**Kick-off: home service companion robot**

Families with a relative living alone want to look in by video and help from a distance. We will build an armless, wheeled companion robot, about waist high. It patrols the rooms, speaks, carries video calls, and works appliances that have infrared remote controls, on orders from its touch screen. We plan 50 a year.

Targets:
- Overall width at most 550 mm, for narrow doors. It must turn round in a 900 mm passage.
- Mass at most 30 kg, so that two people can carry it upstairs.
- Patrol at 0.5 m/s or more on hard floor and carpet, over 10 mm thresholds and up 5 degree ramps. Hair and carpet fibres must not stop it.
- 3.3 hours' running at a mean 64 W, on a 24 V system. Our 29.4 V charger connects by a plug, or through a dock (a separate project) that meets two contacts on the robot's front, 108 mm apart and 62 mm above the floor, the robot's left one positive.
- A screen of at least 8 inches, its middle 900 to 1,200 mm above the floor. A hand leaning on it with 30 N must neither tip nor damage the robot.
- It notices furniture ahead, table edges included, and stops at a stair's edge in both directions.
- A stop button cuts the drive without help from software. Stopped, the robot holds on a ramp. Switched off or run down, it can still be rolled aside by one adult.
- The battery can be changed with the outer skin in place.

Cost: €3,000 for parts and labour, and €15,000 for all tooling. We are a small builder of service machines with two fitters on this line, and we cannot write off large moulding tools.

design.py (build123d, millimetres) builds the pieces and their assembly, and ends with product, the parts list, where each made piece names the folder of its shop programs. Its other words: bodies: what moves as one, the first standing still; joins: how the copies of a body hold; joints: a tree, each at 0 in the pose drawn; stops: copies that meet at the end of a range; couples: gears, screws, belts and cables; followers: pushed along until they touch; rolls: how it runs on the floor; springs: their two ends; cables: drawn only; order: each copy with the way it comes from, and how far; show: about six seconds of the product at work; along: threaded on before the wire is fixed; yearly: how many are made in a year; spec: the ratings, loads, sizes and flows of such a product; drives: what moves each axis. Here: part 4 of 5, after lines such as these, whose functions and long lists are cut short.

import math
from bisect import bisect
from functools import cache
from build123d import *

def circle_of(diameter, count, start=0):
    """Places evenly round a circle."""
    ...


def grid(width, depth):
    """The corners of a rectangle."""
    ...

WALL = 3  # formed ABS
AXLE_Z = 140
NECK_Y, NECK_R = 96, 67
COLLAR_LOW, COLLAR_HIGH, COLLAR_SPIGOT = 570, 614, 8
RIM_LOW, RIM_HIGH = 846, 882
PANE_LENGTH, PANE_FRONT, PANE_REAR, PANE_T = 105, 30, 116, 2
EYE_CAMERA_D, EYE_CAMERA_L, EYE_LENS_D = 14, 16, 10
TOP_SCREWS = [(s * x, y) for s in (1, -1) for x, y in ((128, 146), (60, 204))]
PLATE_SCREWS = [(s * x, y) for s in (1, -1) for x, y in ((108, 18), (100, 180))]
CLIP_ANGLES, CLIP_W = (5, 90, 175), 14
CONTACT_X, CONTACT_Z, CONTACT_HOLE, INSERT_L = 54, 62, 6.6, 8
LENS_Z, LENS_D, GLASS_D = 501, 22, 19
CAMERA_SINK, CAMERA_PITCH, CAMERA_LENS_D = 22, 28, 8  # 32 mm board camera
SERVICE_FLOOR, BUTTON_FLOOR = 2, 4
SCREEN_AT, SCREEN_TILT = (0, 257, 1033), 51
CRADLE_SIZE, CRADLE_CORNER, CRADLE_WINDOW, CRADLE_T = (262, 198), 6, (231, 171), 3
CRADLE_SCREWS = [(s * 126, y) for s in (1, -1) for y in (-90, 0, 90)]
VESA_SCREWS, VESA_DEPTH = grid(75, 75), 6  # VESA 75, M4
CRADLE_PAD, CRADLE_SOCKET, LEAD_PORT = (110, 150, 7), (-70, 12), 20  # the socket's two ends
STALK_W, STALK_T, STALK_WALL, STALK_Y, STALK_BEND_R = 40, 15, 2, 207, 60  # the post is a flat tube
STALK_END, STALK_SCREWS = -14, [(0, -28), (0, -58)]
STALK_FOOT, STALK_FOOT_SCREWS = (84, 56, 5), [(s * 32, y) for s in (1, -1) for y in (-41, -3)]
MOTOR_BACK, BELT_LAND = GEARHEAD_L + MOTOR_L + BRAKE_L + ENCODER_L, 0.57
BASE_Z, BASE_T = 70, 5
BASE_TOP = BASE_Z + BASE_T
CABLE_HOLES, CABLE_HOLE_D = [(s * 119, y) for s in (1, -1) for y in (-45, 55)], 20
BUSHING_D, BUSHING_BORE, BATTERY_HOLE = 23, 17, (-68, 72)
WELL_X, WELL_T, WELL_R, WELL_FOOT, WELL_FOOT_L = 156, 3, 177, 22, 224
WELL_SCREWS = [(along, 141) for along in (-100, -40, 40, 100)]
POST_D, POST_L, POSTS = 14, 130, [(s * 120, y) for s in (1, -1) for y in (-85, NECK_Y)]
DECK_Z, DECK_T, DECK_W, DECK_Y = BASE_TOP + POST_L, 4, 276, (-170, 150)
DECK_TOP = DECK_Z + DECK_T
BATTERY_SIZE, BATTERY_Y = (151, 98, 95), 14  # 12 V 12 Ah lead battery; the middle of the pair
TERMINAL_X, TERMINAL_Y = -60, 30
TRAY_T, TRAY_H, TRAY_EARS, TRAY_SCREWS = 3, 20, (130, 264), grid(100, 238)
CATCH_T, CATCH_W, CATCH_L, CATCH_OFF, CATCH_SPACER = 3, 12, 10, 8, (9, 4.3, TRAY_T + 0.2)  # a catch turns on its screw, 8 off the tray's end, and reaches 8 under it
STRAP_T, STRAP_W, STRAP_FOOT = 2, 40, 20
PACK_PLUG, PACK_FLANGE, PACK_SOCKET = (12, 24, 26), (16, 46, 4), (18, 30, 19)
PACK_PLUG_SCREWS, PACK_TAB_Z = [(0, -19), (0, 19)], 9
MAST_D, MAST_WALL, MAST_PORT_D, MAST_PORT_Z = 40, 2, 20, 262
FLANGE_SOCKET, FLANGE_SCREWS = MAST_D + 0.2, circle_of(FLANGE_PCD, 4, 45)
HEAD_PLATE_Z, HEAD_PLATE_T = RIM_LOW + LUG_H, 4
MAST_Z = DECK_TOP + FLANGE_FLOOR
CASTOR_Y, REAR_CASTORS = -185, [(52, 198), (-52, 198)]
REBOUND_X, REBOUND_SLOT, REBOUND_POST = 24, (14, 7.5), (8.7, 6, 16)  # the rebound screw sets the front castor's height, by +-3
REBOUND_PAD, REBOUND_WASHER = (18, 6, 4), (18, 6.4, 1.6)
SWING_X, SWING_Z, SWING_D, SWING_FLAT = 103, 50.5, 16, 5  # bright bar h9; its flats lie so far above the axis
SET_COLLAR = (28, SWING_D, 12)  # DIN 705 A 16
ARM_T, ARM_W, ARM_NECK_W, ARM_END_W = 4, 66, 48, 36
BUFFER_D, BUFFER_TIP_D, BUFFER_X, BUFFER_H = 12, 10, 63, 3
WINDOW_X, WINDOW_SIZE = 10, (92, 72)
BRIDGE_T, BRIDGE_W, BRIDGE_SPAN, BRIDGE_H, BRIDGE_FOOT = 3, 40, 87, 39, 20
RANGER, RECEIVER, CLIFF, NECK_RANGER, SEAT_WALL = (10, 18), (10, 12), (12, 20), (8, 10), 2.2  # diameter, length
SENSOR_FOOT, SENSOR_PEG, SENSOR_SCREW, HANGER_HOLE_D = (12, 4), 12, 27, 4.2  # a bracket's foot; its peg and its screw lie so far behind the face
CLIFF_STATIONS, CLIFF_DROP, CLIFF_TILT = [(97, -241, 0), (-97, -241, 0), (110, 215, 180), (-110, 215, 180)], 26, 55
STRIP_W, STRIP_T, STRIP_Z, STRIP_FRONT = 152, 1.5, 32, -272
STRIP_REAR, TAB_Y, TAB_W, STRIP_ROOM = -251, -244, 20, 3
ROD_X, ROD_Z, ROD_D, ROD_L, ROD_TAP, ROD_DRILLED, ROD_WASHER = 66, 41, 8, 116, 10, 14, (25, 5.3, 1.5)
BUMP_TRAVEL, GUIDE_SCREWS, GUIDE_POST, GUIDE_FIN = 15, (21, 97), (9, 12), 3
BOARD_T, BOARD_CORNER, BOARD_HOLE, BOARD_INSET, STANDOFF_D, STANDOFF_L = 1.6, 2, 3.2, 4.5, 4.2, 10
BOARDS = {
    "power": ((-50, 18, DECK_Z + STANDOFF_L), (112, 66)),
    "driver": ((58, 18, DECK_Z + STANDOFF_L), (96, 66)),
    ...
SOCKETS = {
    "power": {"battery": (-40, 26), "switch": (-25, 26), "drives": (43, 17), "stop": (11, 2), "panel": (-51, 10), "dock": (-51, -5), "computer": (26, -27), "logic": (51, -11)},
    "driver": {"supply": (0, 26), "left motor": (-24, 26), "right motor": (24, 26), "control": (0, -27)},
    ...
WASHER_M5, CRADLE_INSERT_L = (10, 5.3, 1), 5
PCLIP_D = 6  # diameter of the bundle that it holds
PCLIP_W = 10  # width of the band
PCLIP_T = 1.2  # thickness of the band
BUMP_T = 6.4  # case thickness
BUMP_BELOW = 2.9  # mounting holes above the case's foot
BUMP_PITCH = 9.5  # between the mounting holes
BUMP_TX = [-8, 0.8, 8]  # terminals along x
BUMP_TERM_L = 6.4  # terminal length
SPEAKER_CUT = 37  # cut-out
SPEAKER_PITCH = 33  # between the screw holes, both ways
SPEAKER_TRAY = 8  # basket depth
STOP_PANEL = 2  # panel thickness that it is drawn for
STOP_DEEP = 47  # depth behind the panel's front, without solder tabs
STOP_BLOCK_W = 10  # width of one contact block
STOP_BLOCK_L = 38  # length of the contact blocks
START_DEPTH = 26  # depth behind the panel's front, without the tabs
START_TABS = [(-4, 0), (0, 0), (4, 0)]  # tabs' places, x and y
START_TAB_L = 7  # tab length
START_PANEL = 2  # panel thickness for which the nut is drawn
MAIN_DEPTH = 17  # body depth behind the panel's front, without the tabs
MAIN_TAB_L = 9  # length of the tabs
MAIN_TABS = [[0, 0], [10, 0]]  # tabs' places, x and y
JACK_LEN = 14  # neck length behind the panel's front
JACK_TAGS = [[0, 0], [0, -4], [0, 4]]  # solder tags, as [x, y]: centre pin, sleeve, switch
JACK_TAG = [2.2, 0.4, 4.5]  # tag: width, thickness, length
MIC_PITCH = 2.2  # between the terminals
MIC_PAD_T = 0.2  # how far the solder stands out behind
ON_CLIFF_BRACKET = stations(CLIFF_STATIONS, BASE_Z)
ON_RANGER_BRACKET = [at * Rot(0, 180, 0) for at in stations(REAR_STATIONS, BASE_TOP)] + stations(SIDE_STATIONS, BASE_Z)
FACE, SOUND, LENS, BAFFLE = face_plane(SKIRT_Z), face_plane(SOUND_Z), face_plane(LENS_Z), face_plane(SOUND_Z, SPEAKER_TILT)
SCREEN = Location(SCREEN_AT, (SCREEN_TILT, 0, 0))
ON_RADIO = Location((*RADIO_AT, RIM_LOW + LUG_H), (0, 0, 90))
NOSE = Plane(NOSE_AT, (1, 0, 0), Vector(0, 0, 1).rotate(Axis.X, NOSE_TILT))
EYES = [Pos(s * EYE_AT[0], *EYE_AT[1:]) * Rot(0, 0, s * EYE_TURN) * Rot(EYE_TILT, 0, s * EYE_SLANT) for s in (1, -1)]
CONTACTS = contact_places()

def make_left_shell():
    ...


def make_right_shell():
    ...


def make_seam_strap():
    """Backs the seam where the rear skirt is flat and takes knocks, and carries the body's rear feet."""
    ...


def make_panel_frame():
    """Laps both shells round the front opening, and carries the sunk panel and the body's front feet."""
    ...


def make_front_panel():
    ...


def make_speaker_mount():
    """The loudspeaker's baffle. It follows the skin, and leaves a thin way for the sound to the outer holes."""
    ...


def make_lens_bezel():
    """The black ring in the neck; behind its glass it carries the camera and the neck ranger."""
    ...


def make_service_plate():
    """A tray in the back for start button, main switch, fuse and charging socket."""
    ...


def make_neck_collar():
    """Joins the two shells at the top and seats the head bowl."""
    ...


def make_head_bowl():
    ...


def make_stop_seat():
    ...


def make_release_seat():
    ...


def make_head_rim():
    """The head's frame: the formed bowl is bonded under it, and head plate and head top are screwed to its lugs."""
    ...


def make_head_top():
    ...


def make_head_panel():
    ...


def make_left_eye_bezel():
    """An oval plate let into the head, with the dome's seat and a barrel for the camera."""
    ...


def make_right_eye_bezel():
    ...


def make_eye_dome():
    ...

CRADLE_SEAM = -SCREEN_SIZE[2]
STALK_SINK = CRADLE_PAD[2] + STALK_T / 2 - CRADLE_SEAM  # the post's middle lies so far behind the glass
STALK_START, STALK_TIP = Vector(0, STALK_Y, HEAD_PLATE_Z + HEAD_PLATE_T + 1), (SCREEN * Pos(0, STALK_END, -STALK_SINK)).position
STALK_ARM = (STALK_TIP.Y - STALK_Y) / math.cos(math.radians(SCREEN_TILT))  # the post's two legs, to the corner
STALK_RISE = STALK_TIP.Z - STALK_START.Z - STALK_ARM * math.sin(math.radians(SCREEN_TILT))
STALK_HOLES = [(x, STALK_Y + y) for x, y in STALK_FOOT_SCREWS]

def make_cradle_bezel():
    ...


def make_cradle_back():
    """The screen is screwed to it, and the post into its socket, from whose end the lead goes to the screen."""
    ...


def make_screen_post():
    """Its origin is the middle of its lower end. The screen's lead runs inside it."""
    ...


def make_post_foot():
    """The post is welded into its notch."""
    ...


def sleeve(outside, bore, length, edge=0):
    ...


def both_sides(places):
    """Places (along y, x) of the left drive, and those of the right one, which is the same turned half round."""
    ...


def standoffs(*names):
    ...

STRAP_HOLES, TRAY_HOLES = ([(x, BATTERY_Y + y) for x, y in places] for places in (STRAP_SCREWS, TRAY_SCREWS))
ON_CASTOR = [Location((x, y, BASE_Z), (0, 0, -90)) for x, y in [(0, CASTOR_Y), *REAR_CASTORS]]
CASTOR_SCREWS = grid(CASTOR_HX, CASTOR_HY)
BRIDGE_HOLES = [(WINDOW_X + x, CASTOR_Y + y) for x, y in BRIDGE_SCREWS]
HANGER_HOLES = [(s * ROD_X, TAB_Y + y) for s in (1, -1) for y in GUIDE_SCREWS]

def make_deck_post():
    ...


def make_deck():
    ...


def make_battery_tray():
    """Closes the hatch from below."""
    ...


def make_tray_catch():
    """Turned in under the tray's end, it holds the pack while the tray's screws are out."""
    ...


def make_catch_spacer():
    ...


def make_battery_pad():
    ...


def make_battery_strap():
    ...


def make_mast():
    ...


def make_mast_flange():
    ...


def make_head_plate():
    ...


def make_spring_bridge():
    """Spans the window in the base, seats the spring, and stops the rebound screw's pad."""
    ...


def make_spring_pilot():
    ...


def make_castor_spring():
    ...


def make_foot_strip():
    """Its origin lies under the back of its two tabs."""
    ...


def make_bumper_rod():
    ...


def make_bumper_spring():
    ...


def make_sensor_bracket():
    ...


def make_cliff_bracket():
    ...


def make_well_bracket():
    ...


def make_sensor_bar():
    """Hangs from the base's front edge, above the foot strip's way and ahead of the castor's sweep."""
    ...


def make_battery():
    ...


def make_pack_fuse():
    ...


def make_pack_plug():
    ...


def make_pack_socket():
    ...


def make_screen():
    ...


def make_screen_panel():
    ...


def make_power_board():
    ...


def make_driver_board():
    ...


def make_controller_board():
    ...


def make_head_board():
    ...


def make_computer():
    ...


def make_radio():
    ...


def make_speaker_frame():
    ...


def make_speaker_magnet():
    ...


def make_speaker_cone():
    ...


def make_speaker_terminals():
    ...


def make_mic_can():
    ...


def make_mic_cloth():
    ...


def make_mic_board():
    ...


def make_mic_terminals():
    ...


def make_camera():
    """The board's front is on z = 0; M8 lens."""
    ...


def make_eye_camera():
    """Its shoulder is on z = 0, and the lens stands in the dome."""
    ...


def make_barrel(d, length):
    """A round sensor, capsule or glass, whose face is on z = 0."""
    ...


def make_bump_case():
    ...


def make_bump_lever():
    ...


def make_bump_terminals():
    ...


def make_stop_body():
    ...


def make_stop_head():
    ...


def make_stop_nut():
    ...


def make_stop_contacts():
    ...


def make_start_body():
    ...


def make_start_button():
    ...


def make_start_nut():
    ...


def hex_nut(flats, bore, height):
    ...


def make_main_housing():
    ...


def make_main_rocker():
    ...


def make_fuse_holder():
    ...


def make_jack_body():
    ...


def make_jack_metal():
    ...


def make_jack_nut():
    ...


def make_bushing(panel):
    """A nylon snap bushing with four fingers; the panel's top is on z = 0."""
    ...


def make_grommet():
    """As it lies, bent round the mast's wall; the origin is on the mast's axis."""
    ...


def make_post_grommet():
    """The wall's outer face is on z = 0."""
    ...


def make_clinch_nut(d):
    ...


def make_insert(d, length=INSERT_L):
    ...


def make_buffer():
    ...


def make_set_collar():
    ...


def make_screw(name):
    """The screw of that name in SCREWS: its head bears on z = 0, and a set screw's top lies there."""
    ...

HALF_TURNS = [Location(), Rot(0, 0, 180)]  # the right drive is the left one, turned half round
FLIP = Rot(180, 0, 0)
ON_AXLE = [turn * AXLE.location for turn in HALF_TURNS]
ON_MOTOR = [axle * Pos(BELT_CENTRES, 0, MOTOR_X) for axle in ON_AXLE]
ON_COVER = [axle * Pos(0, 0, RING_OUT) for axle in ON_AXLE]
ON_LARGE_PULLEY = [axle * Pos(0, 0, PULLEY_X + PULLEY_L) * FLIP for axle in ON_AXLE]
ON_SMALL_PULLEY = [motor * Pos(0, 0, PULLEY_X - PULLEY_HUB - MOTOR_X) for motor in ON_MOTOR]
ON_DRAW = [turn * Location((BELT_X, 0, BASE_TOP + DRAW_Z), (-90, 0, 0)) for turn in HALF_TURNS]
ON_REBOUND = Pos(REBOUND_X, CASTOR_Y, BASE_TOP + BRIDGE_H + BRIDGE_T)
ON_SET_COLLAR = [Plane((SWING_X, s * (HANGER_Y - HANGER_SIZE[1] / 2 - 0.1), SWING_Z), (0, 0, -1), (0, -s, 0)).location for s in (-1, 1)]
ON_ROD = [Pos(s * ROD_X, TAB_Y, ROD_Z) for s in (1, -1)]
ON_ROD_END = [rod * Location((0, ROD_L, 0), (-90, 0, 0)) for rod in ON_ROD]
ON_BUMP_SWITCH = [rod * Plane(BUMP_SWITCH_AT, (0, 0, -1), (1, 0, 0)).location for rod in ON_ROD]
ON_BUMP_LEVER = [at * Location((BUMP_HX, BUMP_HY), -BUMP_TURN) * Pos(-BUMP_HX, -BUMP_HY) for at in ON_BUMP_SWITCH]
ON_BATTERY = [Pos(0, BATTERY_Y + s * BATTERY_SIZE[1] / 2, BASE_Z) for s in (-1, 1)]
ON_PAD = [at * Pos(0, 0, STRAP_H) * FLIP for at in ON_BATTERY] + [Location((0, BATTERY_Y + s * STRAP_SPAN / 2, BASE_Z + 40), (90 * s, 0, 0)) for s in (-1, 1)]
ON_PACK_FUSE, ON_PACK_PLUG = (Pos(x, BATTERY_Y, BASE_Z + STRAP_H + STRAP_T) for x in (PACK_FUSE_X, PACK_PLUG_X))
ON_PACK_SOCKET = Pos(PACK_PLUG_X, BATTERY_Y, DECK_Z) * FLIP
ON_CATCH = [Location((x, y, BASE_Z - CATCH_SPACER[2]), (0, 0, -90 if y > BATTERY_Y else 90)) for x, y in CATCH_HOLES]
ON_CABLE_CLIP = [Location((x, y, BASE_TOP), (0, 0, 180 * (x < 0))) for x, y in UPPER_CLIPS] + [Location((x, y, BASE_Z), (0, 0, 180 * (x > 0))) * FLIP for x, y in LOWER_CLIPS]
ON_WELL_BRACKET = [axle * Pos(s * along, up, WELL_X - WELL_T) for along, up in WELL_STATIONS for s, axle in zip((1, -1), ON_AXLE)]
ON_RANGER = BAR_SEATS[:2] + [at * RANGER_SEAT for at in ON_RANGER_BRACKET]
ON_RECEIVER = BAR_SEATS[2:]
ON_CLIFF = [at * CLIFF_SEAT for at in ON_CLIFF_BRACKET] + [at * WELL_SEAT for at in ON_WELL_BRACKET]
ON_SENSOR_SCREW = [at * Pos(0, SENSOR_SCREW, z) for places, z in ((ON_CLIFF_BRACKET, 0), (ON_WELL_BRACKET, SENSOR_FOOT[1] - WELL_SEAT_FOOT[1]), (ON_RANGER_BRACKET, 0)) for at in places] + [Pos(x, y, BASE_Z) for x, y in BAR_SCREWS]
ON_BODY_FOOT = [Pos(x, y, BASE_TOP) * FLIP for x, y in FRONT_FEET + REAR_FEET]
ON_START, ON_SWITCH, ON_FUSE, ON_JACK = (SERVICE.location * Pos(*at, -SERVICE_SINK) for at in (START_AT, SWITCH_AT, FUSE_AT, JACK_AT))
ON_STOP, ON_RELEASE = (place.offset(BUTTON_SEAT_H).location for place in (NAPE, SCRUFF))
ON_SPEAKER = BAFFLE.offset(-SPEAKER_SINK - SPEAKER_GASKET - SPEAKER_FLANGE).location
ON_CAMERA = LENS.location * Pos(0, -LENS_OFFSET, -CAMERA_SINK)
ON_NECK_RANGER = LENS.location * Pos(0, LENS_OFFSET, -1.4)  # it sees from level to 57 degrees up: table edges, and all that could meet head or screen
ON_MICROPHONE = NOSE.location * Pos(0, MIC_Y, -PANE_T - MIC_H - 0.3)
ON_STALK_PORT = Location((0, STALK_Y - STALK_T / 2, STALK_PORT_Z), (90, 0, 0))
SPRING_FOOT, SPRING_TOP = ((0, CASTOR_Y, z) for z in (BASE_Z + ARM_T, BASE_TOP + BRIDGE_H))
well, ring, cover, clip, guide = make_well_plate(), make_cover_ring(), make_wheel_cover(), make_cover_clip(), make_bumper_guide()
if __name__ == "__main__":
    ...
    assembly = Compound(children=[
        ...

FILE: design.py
        *[at * make_set_collar() for at in ON_SET_COLLAR],  # Set collar
        *[at * Location((SWING_D / 2 + 8, 0, SET_COLLAR[2] / 2), (0, 90, 0)) * make_screw("Collar screw") for at in ON_SET_COLLAR],  # Collar screw
        Pos(BUFFER_X, CASTOR_Y, BASE_Z) * make_buffer(),  # Lift buffer-1
        Pos(WINDOW_X, CASTOR_Y, BASE_TOP) * make_spring_bridge(),  # Spring bridge-1
        *[Pos(x, y, BASE_TOP + BRIDGE_T) * make_screw("Bridge screw") for x, y in BRIDGE_HOLES],  # Bridge screw
        *[at * make_spring_pilot() for at in (Pos(SPRING_FOOT), Pos(SPRING_TOP) * FLIP)],  # Spring pilot
        Pos(SPRING_FOOT) * make_castor_spring(),  # Castor spring-1
        Pos(REBOUND_X, CASTOR_Y, BASE_Z) * sleeve(*REBOUND_POST),  # Rebound post-1
        ON_REBOUND * sleeve(*REBOUND_PAD),  # Rebound pad-1
        ON_REBOUND * Pos(0, 0, REBOUND_PAD[2]) * sleeve(*REBOUND_WASHER),  # Rebound washer-1
        ON_REBOUND * Pos(0, 0, REBOUND_PAD[2] + REBOUND_WASHER[2]) * make_screw("Rebound screw"),  # Rebound screw-1
        Pos(0, TAB_Y, STRIP_Z) * make_foot_strip(),  # Foot strip-1
        *[at * Rot(90, 0, 0) * make_bumper_rod() for at in ON_ROD],  # Bumper rod
        *[at * Location((0, -STRIP_T, 0), (90, 0, 0)) * make_screw("Strip screw") for at in ON_ROD],  # Strip screw
        *[at * sleeve(*ROD_WASHER) for at in ON_ROD_END],  # Rod washer
        *[at * Pos(0, 0, ROD_WASHER[2]) * make_screw("Rod screw") for at in ON_ROD_END],  # Rod screw
        *[at * guide for at in ON_ROD],  # Bumper guide
        *[at * Rot(-90, 0, 0) * make_bumper_spring() for at in ON_ROD],  # Bumper spring
        *[at * make_bump_case() for at in ON_BUMP_SWITCH],  # Bump switch
        *[at * make_bump_terminals() for at in ON_BUMP_SWITCH],  # Bump terminals
        *[at * make_bump_lever() for at in ON_BUMP_LEVER],  # Bump lever
        *[at * Pos(s * BUMP_PITCH / 2, 0, BUMP_T) * make_screw("Switch screw") for at in ON_BUMP_SWITCH for s in (1, -1)],  # Switch screw
        *[at * Pos(s * BUMP_PITCH / 2, 0, -GUIDE_FIN) * FLIP * hex_nut(4, 2, 1.6) for at in ON_BUMP_SWITCH for s in (1, -1)],  # Switch nut
        *[Pos(x, y, BASE_TOP) * make_screw("Hanger screw") for x, y in HANGER_HOLES],  # Hanger screw
        Location() * make_sensor_bar(),  # Sensor bar-1
        *[at * make_sensor_bracket() for at in ON_RANGER_BRACKET],  # Sensor bracket
        *[at * make_cliff_bracket() for at in ON_CLIFF_BRACKET],  # Cliff bracket
        *[at * make_well_bracket() for at in ON_WELL_BRACKET],  # Well bracket
        *[at * Pos(0, 0, -SENSOR_FOOT[1]) * FLIP * make_screw("Sensor screw") for at in ON_SENSOR_SCREW],  # Sensor screw
        *[at * make_barrel(*RANGER) for at in ON_RANGER],  # Range sensor
        *[at * make_barrel(*CLIFF) for at in ON_CLIFF],  # Cliff sensor
        *[at * make_barrel(*RECEIVER) for at in ON_RECEIVER],  # Docking receiver
        Pos(0, BATTERY_Y, BASE_Z - TRAY_T) * make_battery_tray(),  # Battery tray-1
        *[Pos(x, y, BASE_Z - TRAY_T) * FLIP * make_screw("Tray screw") for x, y in TRAY_HOLES],  # Tray screw
        *[at * make_catch_spacer() for at in ON_CATCH],  # Catch spacer
        *[at * make_tray_catch() for at in ON_CATCH],  # Tray catch
        *[at * Pos(0, 0, -CATCH_T) * FLIP * make_screw("Catch screw") for at in ON_CATCH],  # Catch screw
        *[at * make_battery() for at in ON_BATTERY],  # Battery
        *[at * make_battery_pad() for at in ON_PAD],  # Battery pad
        Pos(0, BATTERY_Y, BASE_Z) * make_battery_strap(),  # Battery strap-1
        *[Pos(x, y, BASE_Z + STRAP_T) * make_screw("Strap screw") for x, y in STRAP_HOLES],  # Strap screw
        *[Pos(x, y, BASE_Z - TRAY_T) * FLIP * make_clinch_nut(4) for x, y in STRAP_HOLES],  # Strap nut
        ON_PACK_FUSE * make_pack_fuse(),  # Pack fuse-1
        ON_PACK_PLUG * make_pack_plug(),  # Pack plug-1
        *[ON_PACK_PLUG * Pos(x, y, PACK_FLANGE[2]) * make_screw("Plug screw") for x, y in PACK_PLUG_SCREWS],  # Plug screw
        ON_PACK_SOCKET * make_pack_socket(),  # Pack socket-1
        *[ON_PACK_SOCKET * Pos(x, y, PACK_FLANGE[2]) * make_screw("Socket screw") for x, y in PACK_PLUG_SCREWS],  # Socket screw
        *[turn * Pos(WELL_X, 0, BASE_TOP) * well for turn in HALF_TURNS],  # Well plate
        *[Pos(x, y, BASE_TOP + WELL_T) * make_screw("Well screw") for x, y in both_sides(WELL_SCREWS)],  # Well screw
        *[at * make_insert(5) for at in ON_BODY_FOOT],  # Shell insert
        *[at * Pos(0, 0, BASE_T) * sleeve(*WASHER_M5) for at in ON_BODY_FOOT],  # Shell washer
        *[at * Pos(0, 0, BASE_T + WASHER_M5[2]) * make_screw("Shell screw") for at in ON_BODY_FOOT],  # Shell screw
        *[Pos(x, y, BASE_TOP) * make_deck_post() for x, y in POSTS],  # Deck post
        *[Pos(x, y) * end * make_screw("Post screw") for end in (Pos(0, 0, BASE_Z) * FLIP, Pos(0, 0, DECK_TOP)) for x, y in POSTS],  # Post screw
        Pos(0, 0, DECK_Z) * make_deck(),  # Deck-1
        *[Pos(x, y, DECK_TOP) * make_bushing(DECK_T) for x, y in CABLE_HOLES + [BATTERY_HOLE]],  # Deck bushing
        *[Pos(p) * sleeve(STANDOFF_D, 3, STANDOFF_L) for p in standoffs(*BOARDS)],  # Standoff
        *[Pos(p + (0, 0, STANDOFF_L + BOARD_T)) * make_screw("Board screw") for p in standoffs(*BOARDS)],  # Board screw
        Pos(BOARDS["power"][0]) * make_power_board(),  # Power board-1
        Pos(BOARDS["driver"][0]) * make_driver_board(),  # Driver board-1
        Pos(BOARDS["controller"][0]) * make_controller_board(),  # Controller board-1
        Pos(BOARDS["computer"][0]) * make_computer(),  # Computer-1
        Pos(BOARDS["head"][0]) * make_head_board(),  # Head board-1
        Pos(0, NECK_Y, MAST_Z) * make_mast(),  # Mast-1
        Pos(0, NECK_Y, MAST_PORT_Z) * make_grommet(),  # Mast grommet-1
        *[at * make_mast_flange() for at in (Pos(0, NECK_Y, DECK_TOP), Pos(0, NECK_Y, HEAD_PLATE_Z) * FLIP)],  # Mast flange
        *[Pos(x, NECK_Y + y) * end * make_screw("Flange screw") for end in (Pos(0, 0, DECK_Z) * FLIP, Pos(0, 0, HEAD_PLATE_Z + HEAD_PLATE_T)) for x, y in FLANGE_SCREWS],  # Flange screw
        Pos(0, 0, HEAD_PLATE_Z) * make_head_plate(),  # Head plate-1
        Pos(0, NECK_Y, HEAD_PLATE_Z + HEAD_PLATE_T) * make_bushing(HEAD_PLATE_T),  # Head bushing-1
        ON_RADIO * make_radio(),  # Radio-1
        Location() * make_left_shell(),  # Left shell-1
        Location() * make_right_shell(),  # Right shell-1
        Location() * make_seam_strap(),  # Seam strap-1
        Location() * make_panel_frame(),  # Panel frame-1
        Location() * make_front_panel(),  # Front panel-1
        *[at * Pos(0, 0, -WALL - 0.05) * make_insert(6) for at in CONTACTS],  # Contact insert
        *[at * sleeve(12, 6.4, 1.6) for at in CONTACTS],  # Contact washer
        *[at * Pos(0, 0, 1.6) * make_screw("Contact screw") for at in CONTACTS],  # Contact screw
        Location() * make_speaker_mount(),  # Speaker mount-1
        ON_SPEAKER * make_speaker_frame(),  # Speaker frame-1
        ON_SPEAKER * make_speaker_magnet(),  # Speaker magnet-1
        ON_SPEAKER * make_speaker_cone(),  # Speaker cone-1
        ON_SPEAKER * make_speaker_terminals(),  # Speaker terminals-1
        *[ON_SPEAKER * Pos(x, y) * FLIP * make_screw("Speaker screw") for x, y in grid(SPEAKER_PITCH, SPEAKER_PITCH)],  # Speaker screw
        Location() * make_lens_bezel(),  # Lens bezel-1
        LENS.offset(-0.2).location * make_barrel(GLASS_D, 1),  # Lens glass-1
        ON_NECK_RANGER * make_barrel(*NECK_RANGER),  # Neck ranger-1
        ON_CAMERA * make_camera(),  # Neck camera-1
        *[ON_CAMERA * Pos(x, y, -BOARD_T) * FLIP * make_screw("Camera screw") for x, y in grid(CAMERA_PITCH, CAMERA_PITCH)],  # Camera screw
        Location() * make_service_plate(),  # Service plate-1
        ON_START * make_start_body(),  # Start switch-1
        ON_START * make_start_button(),  # Start button-1
        ON_START * Pos(0, 0, START_PANEL - BUTTON_FLOOR) * make_start_nut(),  # Start nut-1
        Location() * make_stop_seat(),  # Stop seat-1
        ON_STOP * make_stop_body(),  # Stop button-1
        ON_STOP * make_stop_head(),  # Stop head-1
        ON_STOP * Pos(0, 0, STOP_PANEL - BUTTON_FLOOR) * make_stop_nut(),  # Stop nut-1
        ON_STOP * make_stop_contacts(),  # Stop contacts-1
        Location() * make_release_seat(),  # Release seat-1
        ON_RELEASE * make_start_body(),  # Release switch-1
        ON_RELEASE * make_start_button(),  # Release button-1
        ON_RELEASE * Pos(0, 0, START_PANEL - BUTTON_FLOOR) * make_start_nut(),  # Release nut-1
        ON_SWITCH * make_main_housing(),  # Main switch-1
        ON_SWITCH * make_main_rocker(),  # Main rocker-1
        ON_FUSE * make_fuse_holder(),  # Fuse holder-1
        ON_FUSE * Pos(0, 0, -SERVICE_FLOOR) * FLIP * hex_nut(19, 15, 4),  # Fuse nut-1
        ON_JACK * make_jack_body(),  # Charging socket-1
        ON_JACK * make_jack_metal(),  # Socket terminals-1
        ON_JACK * make_jack_nut(),  # Socket nut-1
        *[at * ring for at in ON_COVER],  # Cover ring
        *[at * cover for at in ON_COVER],  # Wheel cover
        *[at * Rot(0, 0, a) * clip for at in ON_COVER for a in CLIP_ANGLES],  # Cover clip
        Pos(0, NECK_Y, COLLAR_LOW) * make_neck_collar(),  # Neck collar-1
        Location() * make_head_bowl(),  # Head bowl-1
        Location() * make_head_rim(),  # Head rim-1
        *[Pos(x, y, HEAD_PLATE_Z + HEAD_PLATE_T) * make_screw("Rim screw") for x, y in PLATE_SCREWS],  # Rim screw
        Location() * make_head_top(),  # Head top-1
        *[Pos(x, y, RIM_LOW) * FLIP * make_screw("Head screw") for x, y in TOP_SCREWS],  # Head screw
        NOSE.offset(-PANE_T).location * make_head_panel(),  # Head panel-1
        ON_MICROPHONE * make_mic_can(),  # Microphone can-1
        ON_MICROPHONE * make_mic_cloth(),  # Microphone cloth-1
        ON_MICROPHONE * make_mic_board(),  # Microphone board-1
        ON_MICROPHONE * make_mic_terminals(),  # Microphone terminals-1
        Location() * make_left_eye_bezel(),  # Left eye bezel-1
        Location() * make_right_eye_bezel(),  # Right eye bezel-1
        *[at * Pos(0, 0, 1.5) * make_eye_dome() for at in EYES],  # Eye dome
        *[at * make_eye_camera() for at in EYES],  # Eye camera
        Pos(STALK_START) * make_screen_post(),  # Screen post-1
        Pos(0, STALK_Y, HEAD_PLATE_Z + HEAD_PLATE_T) * make_post_foot(),  # Post foot-1
        ON_STALK_PORT * make_post_grommet(),  # Post grommet-1
        *[Pos(x, y, HEAD_PLATE_Z) * FLIP * make_clinch_nut(5) for x, y in STALK_HOLES],  # Foot nut
        *[Pos(x, y, HEAD_PLATE_Z + HEAD_PLATE_T + STALK_FOOT[2]) * make_screw("Foot screw") for x, y in STALK_HOLES],  # Foot screw
        SCREEN * make_cradle_back(),  # Cradle back-1
        *[SCREEN * Pos(x, y, CRADLE_SEAM) * make_insert(4, CRADLE_INSERT_L) for x, y in STALK_SCREWS],  # Cradle insert
        *[SCREEN * Pos(x, y, STALK_T / 2 - STALK_WALL - STALK_SINK) * FLIP * make_screw("Cradle screw") for x, y in STALK_SCREWS],  # Cradle screw
        SCREEN * make_screen(),  # Screen-1
        SCREEN * make_screen_panel(),  # Screen panel-1
        *[SCREEN * Pos(x, y, CRADLE_SEAM - CRADLE_PAD[2]) * FLIP * make_screw("Screen screw") for x, y in VESA_SCREWS],  # Screen screw
        SCREEN * make_cradle_bezel(),  # Cradle bezel-1
        *[SCREEN * Pos(x, y, CRADLE_SEAM - CRADLE_T) * FLIP * make_screw("Bezel screw") for x, y in CRADLE_SCREWS],  # Bezel screw
    ])


# ================================================================ Harness
UP, DOWN, LEFT, RIGHT, FRONT, REAR = (0, 0, 1), (0, 0, -1), (1, 0, 0), (-1, 0, 0), (0, -1, 0), (0, 1, 0)


def way(place, local=UP):
    """A direction of a placed piece, in the product's frame."""
    return tuple((place * Pos(local)).position - place.position)


def terminal(place, point, leaving):
    return (place * Pos(point)).position, way(place, leaving)


def socket(board, name, aside=0):
    """Where a lead's plug goes down into its keyed socket."""
    return Vector(aside, 0, 0) + BOARDS[board][0] + (*SOCKETS[board][name], BOARD_T + (6 if board == "computer" else 0)), DOWN


def arch(start, end, z):
    """The crest of a lead that rises at start and comes down at end."""
    a, b = Vector(start[0]), Vector(end[0])
    return ((a.X + b.X) / 2, (a.Y + b.Y) / 2, z), (b.X - a.X, b.Y - a.Y, 0)


def riser(side, front, lane, end, from_z=BASE_Z - 4, crest=246):
    """Up through the bushings in one of eight lanes, and over to a socket."""
    x, y, _ = Vector(CABLE_HOLES[(side < 0) * 2 + (not front)]) + [*circle_of(9.6, 7), (0, 0)][lane]
    top = (x, y, DECK_TOP + 14), UP
    return [((x, y, from_z), UP), top, arch(top, end, crest), end]


def lead(d, colour, *points):
    return {"d": d, "finish": f"{colour} rubber", "through": [["chassis", list(p), list(Vector(w).normalized())] for p, w in points]}


def pair(d, first, second, *points):
    """Two cores that start on their own terminals and then run side by side."""
    return [lead(d, colour, start, *[(Vector(p) + (s * d / 2, 0, 0), w) for p, w in points]) for s, colour, start in zip((1, -1), ("red", "black"), (first, second))]


def service_loop(x, z):
    """Past the mast, forward over the boards and back: the slack to plug a lead in while the body is raised by 200."""
    return ((x, NECK_Y, z), FRONT), ((x, -60, z), FRONT), ((x - 30, -90, z), RIGHT), ((x - 60, -60, z), REAR)


def clipped(clip, lane):
    """Through one of a cable clip's four lanes, toward the axle."""
    x, z = circle_of(3.5, 4, 45)[lane]
    middle = (ON_CABLE_CLIP[clip] * Pos(x, 0, PCLIP_T + PCLIP_D / 2 + z)).position
    inward = REAR if middle.Y < 0 else FRONT
    return [(middle + Vector(inward) * s * PCLIP_W / 2, inward) for s in (-1, 1)]


def skirt_leads(k):
    """The leads of one corner: up behind the skirt, over the base's edge and along its top, clear of the castors and the body's feet."""
    side, end = (math.copysign(1, at) for at in CLIFF_STATIONS[k][:2])
    front, inward, outward, leads = end < 0, (0, -end, 0), (side, 0, 0), []

    def over_front_edge(x, y, z):
        return [((side * x, y, 50), UP), ((side * x, -239, 72), UP), ((side * (x + 8), -230, z), (side, 1, 0)), ((side * 78, -213, z), outward)]

    if front:
        ways = {"ranger": over_front_edge(39, -223, 82), "cliff": [((side * 108, -215, 60), outward), ((side * 124, -214, 72), UP)], "receiver": over_front_edge(32, -229, 85)}
    else:
        ways = {"ranger": [((side * 76, 213, 92), outward)], "cliff": [((side * 119, 191, 60), outward), ((side * 128, 197, 72), (0, 0.5, 1))]}
    for lane, (kind, places, (_, length)) in enumerate((("ranger", ON_RANGER, RANGER), ("cliff", ON_CLIFF, CLIFF), ("receiver", ON_RECEIVER, RECEIVER))):
        if kind in ways:
            along = (side * 121, end * 186, 86 + 3 * lane), (0.2 * side, -end, 0)
            past_post = (side * 136, end * 90, 96 + 4 * lane), (0, -end, 1.5)
            leads.append(lead(2.5, "grey", terminal(places[k], (0, 0, -length), DOWN), *ways[kind], along, *clipped((side < 0) * 2 + front, lane), past_post,
                              *riser(side, front, lane, socket("controller", f"{kind} {k + 1}"), from_z=180)))
    return leads + [lead(2.5, "grey", terminal(ON_CLIFF[k + 4], (0, 0, -CLIFF[1]), DOWN), ((side * 124, end * 138, 184), inward), ((side * 138, end * 92, AXLE_Z + 16), inward),
                         *riser(side, front, 7, socket("controller", f"cliff {k + 5}"), from_z=180, crest=252))]


def underside_leads(k):
    """A side ranger's and a bump switch's, through the clips under the base."""
    side, front = (1, -1)[k], k == 0
    bend = terminal(ON_RANGER[k + 4], (10, 1, -RANGER[1] - 10), LEFT)
    ranger = lead(2.5, "grey", terminal(ON_RANGER[k + 4], (0, 0, -RANGER[1]), DOWN), bend, *clipped(4 + 2 * k, 0), ((side * 128, -64 if front else 74, 52), (0, side, 0)),
                  *riser(side, front, 4, socket("controller", f"ranger {k + 5}")))
    tags = (terminal(ON_BUMP_SWITCH[k], (at, -BUMP_BELOW - BUMP_TERM_L, BUMP_T / 2), FRONT) for at in BUMP_TX[:2])
    outward = ((side * (ROD_X + 8) + 6, -159, 65), (side, 0, 0)), ((side * 112, -134, 64), (side, 1, 0))
    return [ranger, *pair(1.2, *tags, *outward, *clipped(4 + k, 2), ((side * 124, -64, 55), REAR), *riser(side, True, 3, socket("controller", f"bump {k + 1}"), crest=252))]


def sensor_leads():
    return [*(cable for k in range(4) for cable in skirt_leads(k)), *underside_leads(0), *underside_leads(1)]


def motor_leads():
    leads = []
    for name, place, side in (("left", ON_MOTOR[0], -1), ("right", ON_MOTOR[1], 1)):
        for d, colour, pin, lane, end in ((5, "red", 4, 5, socket("driver", f"{name} motor")), (3, "grey", -4, 6, socket("controller", f"{name} encoder"))):
            bend, past = (((side * x, -side * y, AXLE_Z + pin + rise), (0, side, 0)) for x, y, rise in ((111, 128, 0), (107, 86, 10)))
            leads.append(lead(d, colour, terminal(place, (0, pin, -MOTOR_BACK - 5), DOWN), bend, past, *riser(side, side > 0, lane, end, from_z=190, crest=256)))
    return leads

def supply_leads():
    def tab(battery, end):
        return terminal(ON_BATTERY[battery], (TERMINAL_X + 8, end * TERMINAL_Y, BATTERY_SIZE[2] + 4), LEFT)

    def plug_tab(end):
        return terminal(ON_PACK_PLUG, (-4.5, end * (PACK_PLUG[1] / 2 + 7.5), PACK_TAB_Z), (0, -end, 0))

    def through_deck(end, pin, crest):
        tab = terminal(ON_PACK_SOCKET, (-PACK_SOCKET[0] / 2 - 7.5, -end * PACK_SOCKET[1] / 4, PACK_TAB_Z), RIGHT)
        hole = Vector(*BATTERY_HOLE) + (2 * end, 2 * end)
        top = hole + (0, 0, DECK_TOP + 14), UP
        return [tab, (hole + (14, -14, DECK_Z - 13), (-1, 1, 0)), (hole + (0, 0, DECK_Z + 2), UP), top, arch(top, pin, crest), pin]

    minus, plus, panel = socket("power", "battery", -2), socket("power", "battery", 2), socket("power", "panel")[0]
    leads = [
        *[lead(3.5, "blue", tab(k, -s), terminal(ON_PACK_FUSE, (-15.5, 12 * s, 5), LEFT)) for k, s in enumerate((-1, 1))],
        # The pack's two leads are cut to length and leave with it; they can't reach a pulley or a belt
        lead(3.5, "black", tab(0, -1), plug_tab(-1)),
        lead(3.5, "red", tab(1, 1), plug_tab(1)),
        lead(3.5, "black", *through_deck(-1, minus, 242)),
        lead(3.5, "red", *through_deck(1, plus, 248)),
        lead(3.5, "red", (socket("power", "switch", -4)[0], UP), ((-58, 10, 268), FRONT), ((-80, -34, 268), RIGHT), ((-102, 30, 268), REAR), ((-62, 112, 258), (1, 0.3, 0)),
             terminal(ON_FUSE, (0, -4, -40), RIGHT)),
        lead(3.5, "red", terminal(ON_FUSE, (0, 4, -40), REAR), terminal(ON_SWITCH, (*MAIN_TABS[0], -MAIN_DEPTH - MAIN_TAB_L), UP)),
        lead(3.5, "red", terminal(ON_SWITCH, (*MAIN_TABS[1], -MAIN_DEPTH - MAIN_TAB_L), DOWN), *service_loop(-44, 284), socket("power", "switch", 4)),
        lead(2.5, "green", (minus[0], UP), ((-104, 62, 234), (-0.6, 1, 0)), (Vector(*POSTS[3], DECK_TOP + 1.5) + (0, -4.8, 0), (0, 1, -0.3))),  # bonds the chassis to the minus pole
    ]
    for k, colour in enumerate(("red", "black")):
        pin = Vector(0, 5 - 2.5 * k)
        leads.append(lead(1.8, colour, terminal(ON_JACK, (*JACK_TAGS[k], -JACK_LEN - JACK_TAG[2]), DOWN), *service_loop(-46, 274 + 2 * k), (panel + pin, DOWN)))
        leads.append(lead(1.8, "yellow", terminal(ON_START, (*START_TABS[2 * k], -START_DEPTH - START_TAB_L), DOWN), *service_loop(44, 290 + 2 * k), (panel - pin, DOWN)))
    for k, place in enumerate(CONTACTS):
        start = terminal(place, (0, 3.2, -WALL - INSERT_L), (0, 1, -0.5))
        x = start[0].X
        over = (-84 - 4 * k, -120, 262), REAR
        leads.append(lead(2.5, ("red", "black")[k], start, ((x, -239, 78), (0, 0.15, 1)), ((x, -205, 160), (0, 0.3, 1)), over, ((-94 - 4 * k, -24, 258), REAR), (socket("power", "dock")[0] + (0, 1.25 - 2.5 * k, 0), DOWN)))
    return leads


def signal_leads():
    leads = []
    for d, colour, a, b, crest in ((5, "red", ("power", "drives"), ("driver", "supply"), 244), (3, "red", ("power", "computer"), ("computer", "supply"), 250), (4, "red", ("power", "logic"), ("controller", "supply"), 238),
                                   (3, "grey", ("controller", "driver"), ("driver", "control"), 238), (2.5, "grey", ("controller", "computer"), ("computer", "controller"), 234)):
        start, end = (socket(*a)[0], UP), socket(*b)
        leads.append(lead(d, colour, start, arch(start, end, crest), end))
    for s, colour in ((-1, "red"), (1, "black")):
        tag = terminal(ON_SPEAKER, (3 * s, 0.8 - SPEAKER_CUT / 2, -SPEAKER_TRAY - 1.2), FRONT)
        slack = ((50, -70, 320 + s), LEFT), ((85, -30, 306 + s), REAR), ((50, 5, 298 + s), RIGHT), ((-10, -40, 296 + s), (-0.4, -1, 0))
        leads.append(lead(1.5, colour, tag, *slack, socket("controller", "speaker", s)))
        slack = ((-40, -14, 878 + s), RIGHT), ((-84, 0, 872 + s), REAR), ((-52, 18, 884 + s), LEFT), ((-16, 8, 888 + s), LEFT)
        leads.append(lead(1, colour, terminal(ON_MICROPHONE, (s * MIC_PITCH / 2, 0, -MIC_PAD_T), DOWN), *slack, socket("head", "microphone", s)))
    slack = ((0, 56, 350), DOWN), ((-50, 60, 312), RIGHT), ((-85, 20, 306), FRONT), ((-60, -70, 302), (0.5, -1, 0))
    leads.append(lead(3.5, "black", terminal(ON_CAMERA, (0, 0, -6), DOWN), ((0, 58, 440), DOWN), *slack, socket("computer", "camera")))
    over = terminal(ON_NECK_RANGER, (0, 8, -NECK_RANGER[1] - 7), REAR), terminal(ON_NECK_RANGER, (0, 16, -CAMERA_SINK - 6), DOWN), ((5, 60, 440), DOWN)
    leads.append(lead(2, "grey", terminal(ON_NECK_RANGER, (0, 0, -NECK_RANGER[1]), DOWN), *over, *[(Vector(p) + (3, 0, -3), w) for p, w in slack], socket("controller", "neck ranger")))
    return leads


def head_leads():
    """Everything in the head plugs into the head board. The head top's leads are long enough to lay it beside the rim."""
    leads = []
    for side, name, place in zip((1, -1), ("left eye", "right eye"), EYES):
        slack = ((side * 112, 80, 870), REAR), ((side * 86, 126, 870), (-side, 0, 0)), ((side * 58, 92, 876), FRONT), ((side * 38, 46, 892), FRONT)
        leads.append(lead(3, "black", terminal(place, (0, 0, -EYE_CAMERA_L), DOWN), *slack, socket("head", name)))
    leads.append(lead(3, "black", terminal(ON_RADIO, (0, -10, 4), FRONT), ((-70, 78, 868), (1, -0.3, 0.2)), ((-30, 54, 896), (1, -1, 0)), socket("head", "radio")))
    buttons = [(terminal(ON_STOP, (x, y, 1 - STOP_DEEP), DOWN), socket("head", "stop", 2.5 * k - 3.75)) for k, (x, y) in enumerate(grid(STOP_BLOCK_W, STOP_BLOCK_L - 10))]
    buttons += [(terminal(ON_RELEASE, (*START_TABS[2 * k], -START_DEPTH - START_TAB_L), (-1, 1, -1)), socket("head", "release", 2.5 * k - 1.25)) for k in (0, 1)]
    for k, (start, end) in enumerate(buttons):
        over = ((62 + 2 * k, 100, 856), UP), ((40 + 2 * k, 68, 897), (-0.7, -1, 0))
        leads.append(lead(1.8, "yellow", start, *over, end))
    bend = STALK_BEND_R * math.tan(math.radians(90 - SCREEN_TILT) / 2)
    in_post = [terminal(SCREEN, (STALK_W / 6, y, -STALK_SINK), FRONT) for y in (STALK_END - 4, STALK_END - STALK_ARM + bend)] + [(STALK_START + (0, 2, STALK_RISE - bend - 15), DOWN)]
    leads.append(lead(3, "black", terminal(SCREEN, (0, STALK_END + LEAD_PORT / 2 + 1, CRADLE_SEAM), DOWN), *in_post, terminal(ON_STALK_PORT, (0, -1, 3), UP),
                      ((18, 110, 898), FRONT), ((20, 26, 898), FRONT), socket("head", "screen")))
    return leads


def mast_leads():
    """Threaded through the mast on the bench, and plugged in on the deck before the body goes on; their upper plugs wait at the mast's top."""
    leads = []
    ends = (("stop trunk", "power", "stop"), ("radio trunk", "computer", "radio"), ("right eye trunk", "computer", "right eye"), ("trunk", "controller", "head"),
            ("screen trunk", "computer", "screen"), ("left eye trunk", "computer", "left eye"))
    for (top, *foot), (x, y) in zip(ends, circle_of(8, len(ends), 54)):
        start, mouth = (socket("head", top)[0], UP), ((x, NECK_Y + y, HEAD_PLATE_Z + HEAD_PLATE_T + 1), DOWN)
        port = [((x, along, MAST_PORT_Z - y), FRONT) for along in (NECK_Y - MAST_D / 2 + 3, 50)]
        leads.append(lead(4 if top == "stop trunk" else 3, "black", start, arch(start, mouth, HEAD_PLATE_Z + 30), mouth, ((x, NECK_Y + y, MAST_PORT_Z + 20), DOWN), *port, socket(*foot)))
    return leads


# ================================================================ Order of assembly
def some(name, first, last=None):
    """Copies first to last; some("Pin", 4) is Pin-1 to Pin-4."""
    first, last = (first, last) if last else (1, first)
    return [f"{name}-{k}" for k in range(first, last + 1)]


def of_side(name, side, count=1):
    """The copies that belong to side 0 (left) or 1 (right)."""
    return some(name, side * count + 1, (side + 1) * count)


def put(copies, source=None, travel=40):
    step = {"put": [copies] if isinstance(copies, str) else copies}
    return step | {"from": list(source), "travel": travel} if source else step


def drive_steps(side):
    n, out, inward = side + 1, way(ON_AXLE[side]), way(ON_AXLE[side], DOWN)
    inner, outer = 2 * side + 1, 2 * side + 2
    return [
        {"group": f"axle {n}", "steps": [
            put(f"Axle-{n}"),
            put([f"Bearing inner ring-{outer}", f"Bearing outer ring-{outer}"], inward, 100),
            put(f"Inner spacer-{n}", inward, 90), put(f"Outer spacer-{n}", inward, 90),
            put([f"Bearing inner ring-{inner}", f"Bearing outer ring-{inner}"], inward, 60),
            put(f"Bearing block-{n}", inward, 100), put(f"Circlip-{n}", out, 50), put(f"Pulley spacer-{n}", inward),
            put(of_side("Key", side, 2), way(ON_AXLE[side], LEFT)), put(f"Large pulley-{n}", inward),
            put(f"End washer-{inner}", inward), put(f"Axle screw-{inner}", inward),
            put(f"Large set screw-{inner}", way(ON_LARGE_PULLEY[side], LEFT), 60), put(f"Large set screw-{outer}", way(ON_LARGE_PULLEY[side], REAR), 80)]},
        put(f"@axle {n}", UP, 60), put(of_side("Block screw", side, 4), DOWN),
        {"group": f"motor {n}", "steps": [
            put(f"Motor bracket-{n}"), put(of_side("Bracket nut", side, 4), UP), put(f"Tension nut-{n}", way(ON_DRAW[side], DOWN)),
            put([f"Gear motor-{n}", f"Motor shaft-{n}"], inward), put(of_side("Motor screw", side, 4), out), put(f"Small pulley-{n}", out),
            put(f"Small set screw-{inner}", way(ON_SMALL_PULLEY[side], LEFT)), put(f"Small set screw-{outer}", way(ON_SMALL_PULLEY[side], REAR))]},
        put(f"@motor {n}", UP, 60),
        put(f"Belt-{n}") | {"in_place": "wound"},  # it is endless, and is slipped over both pulleys while the bracket is loose
        put(of_side("Bracket screw", side, 4), DOWN), put(f"Tension lug-{n}", UP), put(of_side("Lug screw", side, 2), UP), put(f"Tension screw-{n}", way(ON_DRAW[side])),
    ]


def castor_steps(k, *fasteners):
    """The fasteners are brought in beside the fork."""
    return [put([f"Castor {part}-{k + 1}" for part in ("plate", "fork", "roller")], DOWN),
            *[put(copy) | {"path": [[0, 0, -20], list(way(ON_CASTOR[k], (0, y / 2, -10))), [0, 0, -50]]} for copies in fasteners for copy, (_, y) in zip(copies, CASTOR_SCREWS)]]


def castor_frame_steps():
    return [
        put("Lift buffer-1", DOWN),
        {"group": "front castor", "steps": [put("Castor arm-1"), put("Rebound post-1", DOWN), put(some("Arm nut", 4) + ["Spring pilot-1"], UP), *castor_steps(0, some("Castor screw", 4))]},
        {"group": "castor frame", "steps": [
            put("Castor shaft-1"), put("Set collar-1", FRONT, 130), put("Set collar-2", REAR, 130), put(some("Collar screw", 2), DOWN), put("Shaft hanger-1", FRONT, 120), put("Shaft hanger-2", REAR, 120),
            put("@front castor", UP), put(some("Arm screw", 2), UP)]},
        put("@castor frame", DOWN, 70), put(some("Swing screw", 4), DOWN, 50),
        put("Castor spring-1", UP), {"group": "bridge", "steps": [put("Spring bridge-1"), put("Spring pilot-2", DOWN, 60)]}, put("@bridge", UP, 60), put(some("Bridge screw", 4), UP, 60),
        put("Rebound pad-1", UP), put("Rebound washer-1", UP), put("Rebound screw-1", UP, 60),
        *[step for k in (0, 1) for step in castor_steps(k + 1, of_side("Rear castor washer", k, 4), of_side("Rear castor screw", k, 4))],
    ]


def sensor_steps(bracket, sensor, seat, screw):
    """The sensor is bonded into its bracket on the bench."""
    away = way(ON_SENSOR_SCREW[screw], DOWN)
    return [{"group": sensor.lower(), "steps": [put(bracket), put(sensor, way(seat))]}, put(f"@{sensor.lower()}", away), put(f"Sensor screw-{screw + 1}", away)]


def underside_steps():
    steps = [put(some("Cable clip", 4), UP), put(some("Clip screw", 4), UP), put(some("Cable clip", 5, 7), DOWN), put(some("Clip screw", 5, 7), DOWN), *castor_frame_steps()]
    for side in (0, 1):
        n = side + 1
        steps += [
            {"group": f"guide {n}", "steps": [  # the switch is set on the bench to trip at 1 of the rod's travel
                put(f"Bumper guide-{n}"), put([f"Bump {part}-{n}" for part in ("switch", "lever", "terminals")], LEFT), put(of_side("Switch screw", side, 2), LEFT), put(of_side("Switch nut", side, 2), RIGHT),
                put(f"Bumper rod-{n}", REAR, 130), put(f"Rod washer-{n}", REAR), put(f"Rod screw-{n}", REAR), put(f"Bumper spring-{n}", FRONT, 60)]},
            put(f"@guide {n}", DOWN)]
    eyes = [put(f"{name}-{k + 1}", way(places[k])) for name, places in (("Range sensor", ON_RANGER), ("Docking receiver", ON_RECEIVER)) for k in (0, 1)]
    steps += [
        put(some("Hanger screw", 4), UP), {"group": "sensor bar", "steps": [put("Sensor bar-1"), *eyes]}, put("@sensor bar", DOWN), put(some("Sensor screw", 13, 14), DOWN),
        put("Foot strip-1", FRONT), put(some("Strip screw", 2), FRONT, 60)]
    for k in range(4):
        steps += sensor_steps(f"Cliff bracket-{k + 1}", f"Cliff sensor-{k + 1}", ON_CLIFF[k], k) + sensor_steps(f"Sensor bracket-{k + 1}", f"Range sensor-{k + 3}", ON_RANGER[k + 2], k + 8)
    return steps


def well_steps(side):
    steps = [put(of_side("Well plate", side))]
    for k in (side, side + 2):
        steps += sensor_steps(f"Well bracket-{k + 1}", f"Cliff sensor-{k + 5}", ON_CLIFF[k + 4], k + 4)
    return [{"group": f"well {side + 1}", "steps": steps}, put(f"@well {side + 1}", UP, 130), put(of_side("Well screw", side, 4), UP, 60)]


def frame_steps():
    return [
        *drive_steps(0), *well_steps(0), *drive_steps(1), *well_steps(1),
        {"group": "mast", "steps": [put("Mast-1"), put("Mast flange-1", DOWN), put("Mast flange-2", UP), put("Mast grommet-1", FRONT, 20)]},
        {"group": "deck", "steps": [
            put("Deck-1"), put(some("Standoff", 16), DOWN), put(some("Deck bushing", 5), UP), put("@mast", UP), put(some("Flange screw", 4), DOWN),
            put("Pack socket-1", DOWN), put(some("Socket screw", 2), DOWN),
            put(["Power board-1", "Driver board-1", "Controller board-1", "Computer-1"], UP), put(some("Board screw", 16), UP)]},
        put("@deck", UP, 140), put(some("Post screw", 5, 8), UP),
    ]


def shell_steps():
    face, behind, back, inside = way(FACE.location), way(FACE.location, DOWN), way(ON_START), way(ON_START, DOWN)
    baffle = way(ON_SPEAKER, DOWN)
    return [
        {"group": "speaker", "steps": [put("Speaker mount-1"), put([f"Speaker {part}-1" for part in ("frame", "magnet", "cone", "terminals")], baffle), put(some("Speaker screw", 4), baffle, 60)]},
        {"group": "camera", "steps": [put("Lens bezel-1"), put("Lens glass-1", face), put("Neck ranger-1", behind), put("Neck camera-1", behind), put(some("Camera screw", 4), behind)]},
        {"group": "panel frame", "steps": [put("Panel frame-1"), put(some("Contact insert", 2), way(CONTACTS[0])), put(some("Shell insert", 2), DOWN, 60)]},
        {"group": "seam strap", "steps": [put("Seam strap-1"), put(some("Shell insert", 3, 4), DOWN, 60)]},
        {"group": "body", "steps": [
            put("Left shell-1"), put("@panel frame", RIGHT, 110), put("Service plate-1", RIGHT, 80), put("@seam strap", RIGHT, 80), put("Right shell-1", RIGHT, 110),
            put("Cover ring-1", LEFT), put("Cover ring-2", RIGHT), put("Neck collar-1", UP), put("@speaker", baffle, 60), put("@camera", behind),
            put(["Start switch-1", "Start button-1"], back, 70), put("Start nut-1", inside), put(["Main switch-1", "Main rocker-1"], back, 70),
            put(["Fuse holder-1", "Charging socket-1", "Socket terminals-1"], back, 80), put(["Fuse nut-1", "Socket nut-1"], inside, 60)]},
        put("@body", UP, 840), put(some("Shell washer", 4), DOWN, 80), put(some("Shell screw", 4), DOWN, 80),
        put("Front panel-1") | {"path": [[0, -5.6, -4.5], [0, -60, 30]]},  # its tongue slides under the frame's lintel
        put(some("Contact washer", 2), way(CONTACTS[0])), put(some("Contact screw", 2), way(CONTACTS[0])),
    ]


def head_steps():
    eyes = [step for n, name in ((1, "Left"), (2, "Right")) for step in (
        put(f"{name} eye bezel-1", way(EYES[n - 1])), put(f"Eye dome-{n}", way(EYES[n - 1])), put(f"Eye camera-{n}", way(EYES[n - 1], DOWN)))]
    return [
        {"group": "bowl", "steps": [
            put("Head bowl-1"), put("Stop seat-1", way(ON_STOP)), put(["Stop button-1", "Stop head-1"], way(ON_STOP)), put("Stop nut-1", way(ON_STOP, DOWN)), put("Stop contacts-1", way(ON_STOP, DOWN)),
            put("Release seat-1", way(ON_RELEASE)), put(["Release switch-1", "Release button-1"], way(ON_RELEASE)), put("Release nut-1", way(ON_RELEASE, DOWN)),
            put("Head rim-1", UP), put("Radio-1", UP)]},
        put("@bowl", UP, 260),
        {"group": "head plate", "steps": [
            put("Head plate-1"), put(some("Standoff", 17, 20) + some("Foot nut", 4), DOWN), put(["Head bushing-1", "Head board-1"], UP), put(some("Board screw", 17, 20), UP)]},
        put("@head plate", UP, 60), put(some("Flange screw", 5, 8) + some("Rim screw", 4), UP, 60),
        {"group": "post", "steps": [put("Post foot-1"), put("Screen post-1", UP), put("Post grommet-1", FRONT, 20)]},
        put("@post", UP, 60), put(some("Foot screw", 4), UP, 60),
        {"group": "head top", "steps": [put("Head top-1"), put([f"Microphone {part}-1" for part in ("can", "cloth", "board", "terminals")], way(ON_MICROPHONE)), put("Head panel-1", way(ON_MICROPHONE)), *eyes]},
        put("@head top") | {"path": [[0, 0, 28], [0, -80, 30]]}, put(some("Head screw", 4), DOWN, 120),
    ]


def screen_steps():
    """The cradle's back goes on first, so that the lead can be drawn through it and plugged into the screen."""
    face, behind = way(SCREEN), way(SCREEN, DOWN)
    return [
        {"group": "cradle", "steps": [put("Cradle back-1"), put(some("Cradle insert", 2), face)]},
        put("@cradle", way(SCREEN, REAR), 100), put(some("Cradle screw", 2), behind),
        put(["Screen-1", "Screen panel-1"], face), put(some("Screen screw", 4), behind), put("Cradle bezel-1", face), put(some("Bezel screw", 6), behind),
    ]


def wheel_steps(side):
    n, out = side + 1, way(ON_AXLE[side])
    return [
        put(f"Wheel hub-{n}", out), put([f"Wheel-{n}", f"Tyre-{n}"], out, 60), put(of_side("Wheel screw", side, 3), out), put(f"End washer-{2 * n}", out), put(f"Axle screw-{2 * n}", out),
        {"group": f"cover {n}", "steps": [put(f"Wheel cover-{n}"), put(of_side("Cover clip", side, 3), way(ON_AXLE[side], DOWN))]},
        put(f"@cover {n}", out, 60),
    ]


def battery_steps():
    """The pack goes in last, from below, and comes out the same way, with the robot on its stand. The hatch guides its plug into the socket.
    The catches hang on their slack screws beforehand, and are turned in under the tray."""
    return [
        {"group": "strap", "steps": [put("Battery strap-1"), put(some("Battery pad", 4), DOWN, 120), put(["Pack fuse-1", "Pack plug-1"], UP), put(some("Plug screw", 2), UP)]},
        {"group": "pack", "steps": [
            put("Battery tray-1"), put(some("Strap nut", 4), DOWN), put("Battery-1", UP), put("Battery-2", UP, 110), put("@strap", UP, 110), put(some("Strap screw", 4), UP, 130)]},
        put("@pack", DOWN, 190), put(some("Catch spacer", 2), DOWN), put(some("Tray catch", 2), DOWN), put(some("Catch screw", 2), DOWN), put(some("Tray screw", 4), DOWN),
    ]


# ================================================================ The product
def made(material, finish, *names, **more):
    return {name: {"folder": name.lower().replace(" ", "_"), "material": material, "finish": finish, **more} for name in names}


def bought(what, finish=None, grams=None, material=None, **more):
    return {key: value for key, value in dict(bought=what, finish=finish, grams=grams, material=material, **more).items() if value}


def thread(male, d, pitch, start, end, x=0, y=0):
    return {"male": male, "d": d, "pitch": pitch, "from": [x, y, start], "to": [x, y, end]}


def hinge(name, on, at, axis, **more):
    return {"name": name, "type": "hinge", "on": on, "moves": name, "at": list(at), "axis": list(axis), **more}


def wheel_body(side):
    counts = {"Axle": 1, "Bearing inner ring": 2, "Inner spacer": 1, "Pulley spacer": 1, "Key": 2, "Large pulley": 1, "Large set screw": 2, "End washer": 2, "Axle screw": 2, "Wheel hub": 1, "Wheel": 1, "Tyre": 1, "Wheel screw": 3}
    return [copy for name, count in counts.items() for copy in of_side(name, side, count)]


def arm_lift():
    """The turn of the castor arm that brings its top against the buffer's edge."""
    reach, rise = SWING_X - BUFFER_X + BUFFER_TIP_D / 2, BASE_Z - BUFFER_H - SWING_Z
    return math.degrees(math.atan2(rise, reach) - math.asin((SWING_FLAT + ARM_T) / math.hypot(reach, rise)))


ARM_LIFT = arm_lift()
WHITE, BLUE = "#f6f3ec gloss paint", "#2b2670 gloss paint"
GEAR_MOTOR = "planetary gear motor 52 mm, 24 V 40 W, 20:1, 150 rpm, 2 N m, 350 N side load, spring-applied brake 0.1 N m 24 V 3 W, encoder 100 pulses"
WHEEL = "solid wheel 280 x 36, rubber tread on ribbed nylon disc"
CASTOR = "swivel castor, top plate 60 x 60, 50 x 20 rubber, 40 kg"
STOP = "emergency stop button 22 mm, 40 mm head, twist release, 2 NC"
START = "panel push button 16 mm, momentary, flush, 3 A"
MAIN_SWITCH = "rectangular rocker switch 31 x 25, cut-out 28.5 x 22, 1-pole, 16 A"
BUMP_SWITCH = "subminiature microswitch with lever, 20 x 10, 5 A, solder"
FUSE = "panel fuse holder with 6.3 x 32 slow fuse, 10 A"
JACK = "DC barrel socket, panel 5.5 x 2.5, M12, 30 V 5 A"
SPEAKER = "full-range loudspeaker 40 x 40 x 18, 8 ohm, 3 W"
MONITOR = "USB touch monitor 9.7 inch, 241 x 186 x 9, VESA 75, 5 V 4 W"
MICROPHONE = "electret microphone capsule 6 x 2.7, solder pads, -42 dB"
SHELLS = ("Left shell-1", "Right shell-1")
SIDES = list(enumerate(("left", "right")))
CASTORS = list(enumerate(("front", "left rear", "right rear")))

product = {
    "name": "Home service companion robot",
    "yearly": 50,
    "pieces": {
        **made("ABS", WHITE, "Left shell", "Right shell", "Neck collar"),
        **made("ABS", WHITE, "Wheel cover", "Front panel", "Head bowl"),
        **made("PA12", WHITE, "Head top", "Cradle bezel", "Cradle back", "Release seat"),
        **made("aluminium 6061-T6", WHITE, "Screen post", "Post foot"),
        **made("PA12", BLUE, "Cover ring", "Panel frame", "Head rim"),
        **made("PA12", "#6a62ac gloss paint", "Left eye bezel", "Right eye bezel"),
        **made("PA12", "black plastic", "Lens bezel", "Speaker mount", "Sensor bar", "Sensor bracket", "Cliff bracket", "Well bracket", "Bumper guide", "Shaft hanger", "Spring pilot"),
        **made("PA12", "#f2c500 gloss paint", "Stop seat"),
        **made("PA12", "white plastic", "Service plate", "Seam strap", "Cover clip"),
        **made("resin", "#1c1c20 smoked clear plastic", "Eye dome"),
        **made("acrylic", "#56639e plastic", "Head panel"),
        **made("aluminium 6061-T6", "aluminium", "Base plate", "Deck", "Head plate", "Deck post", "Mast", "Mast flange", "Bearing block", "Wheel hub", "Inner spacer", "Outer spacer", "Pulley spacer", "Catch spacer"),
        **made("aluminium 5052-H32", "black anodised aluminium", "Well plate"),
        **made("aluminium 5052-H32", "aluminium", "Battery tray"),
        **made("mild steel S235", "zinc steel", "Motor bracket", "Tension lug", "Castor arm", "Spring bridge", "Battery strap", "Tray catch"),
        **made("steel C45", "blackened steel", "Axle", "Castor shaft"),
        **made("stainless steel 303", "stainless steel", "Bumper rod"),
        **made("stainless steel 304", "stainless steel", "Foot strip"),
        **made("spring steel", "steel", "Castor spring", "Bumper spring"),
        **made("foam", "black rubber", "Battery pad"),  # EPDM sponge, squeezed 25 %
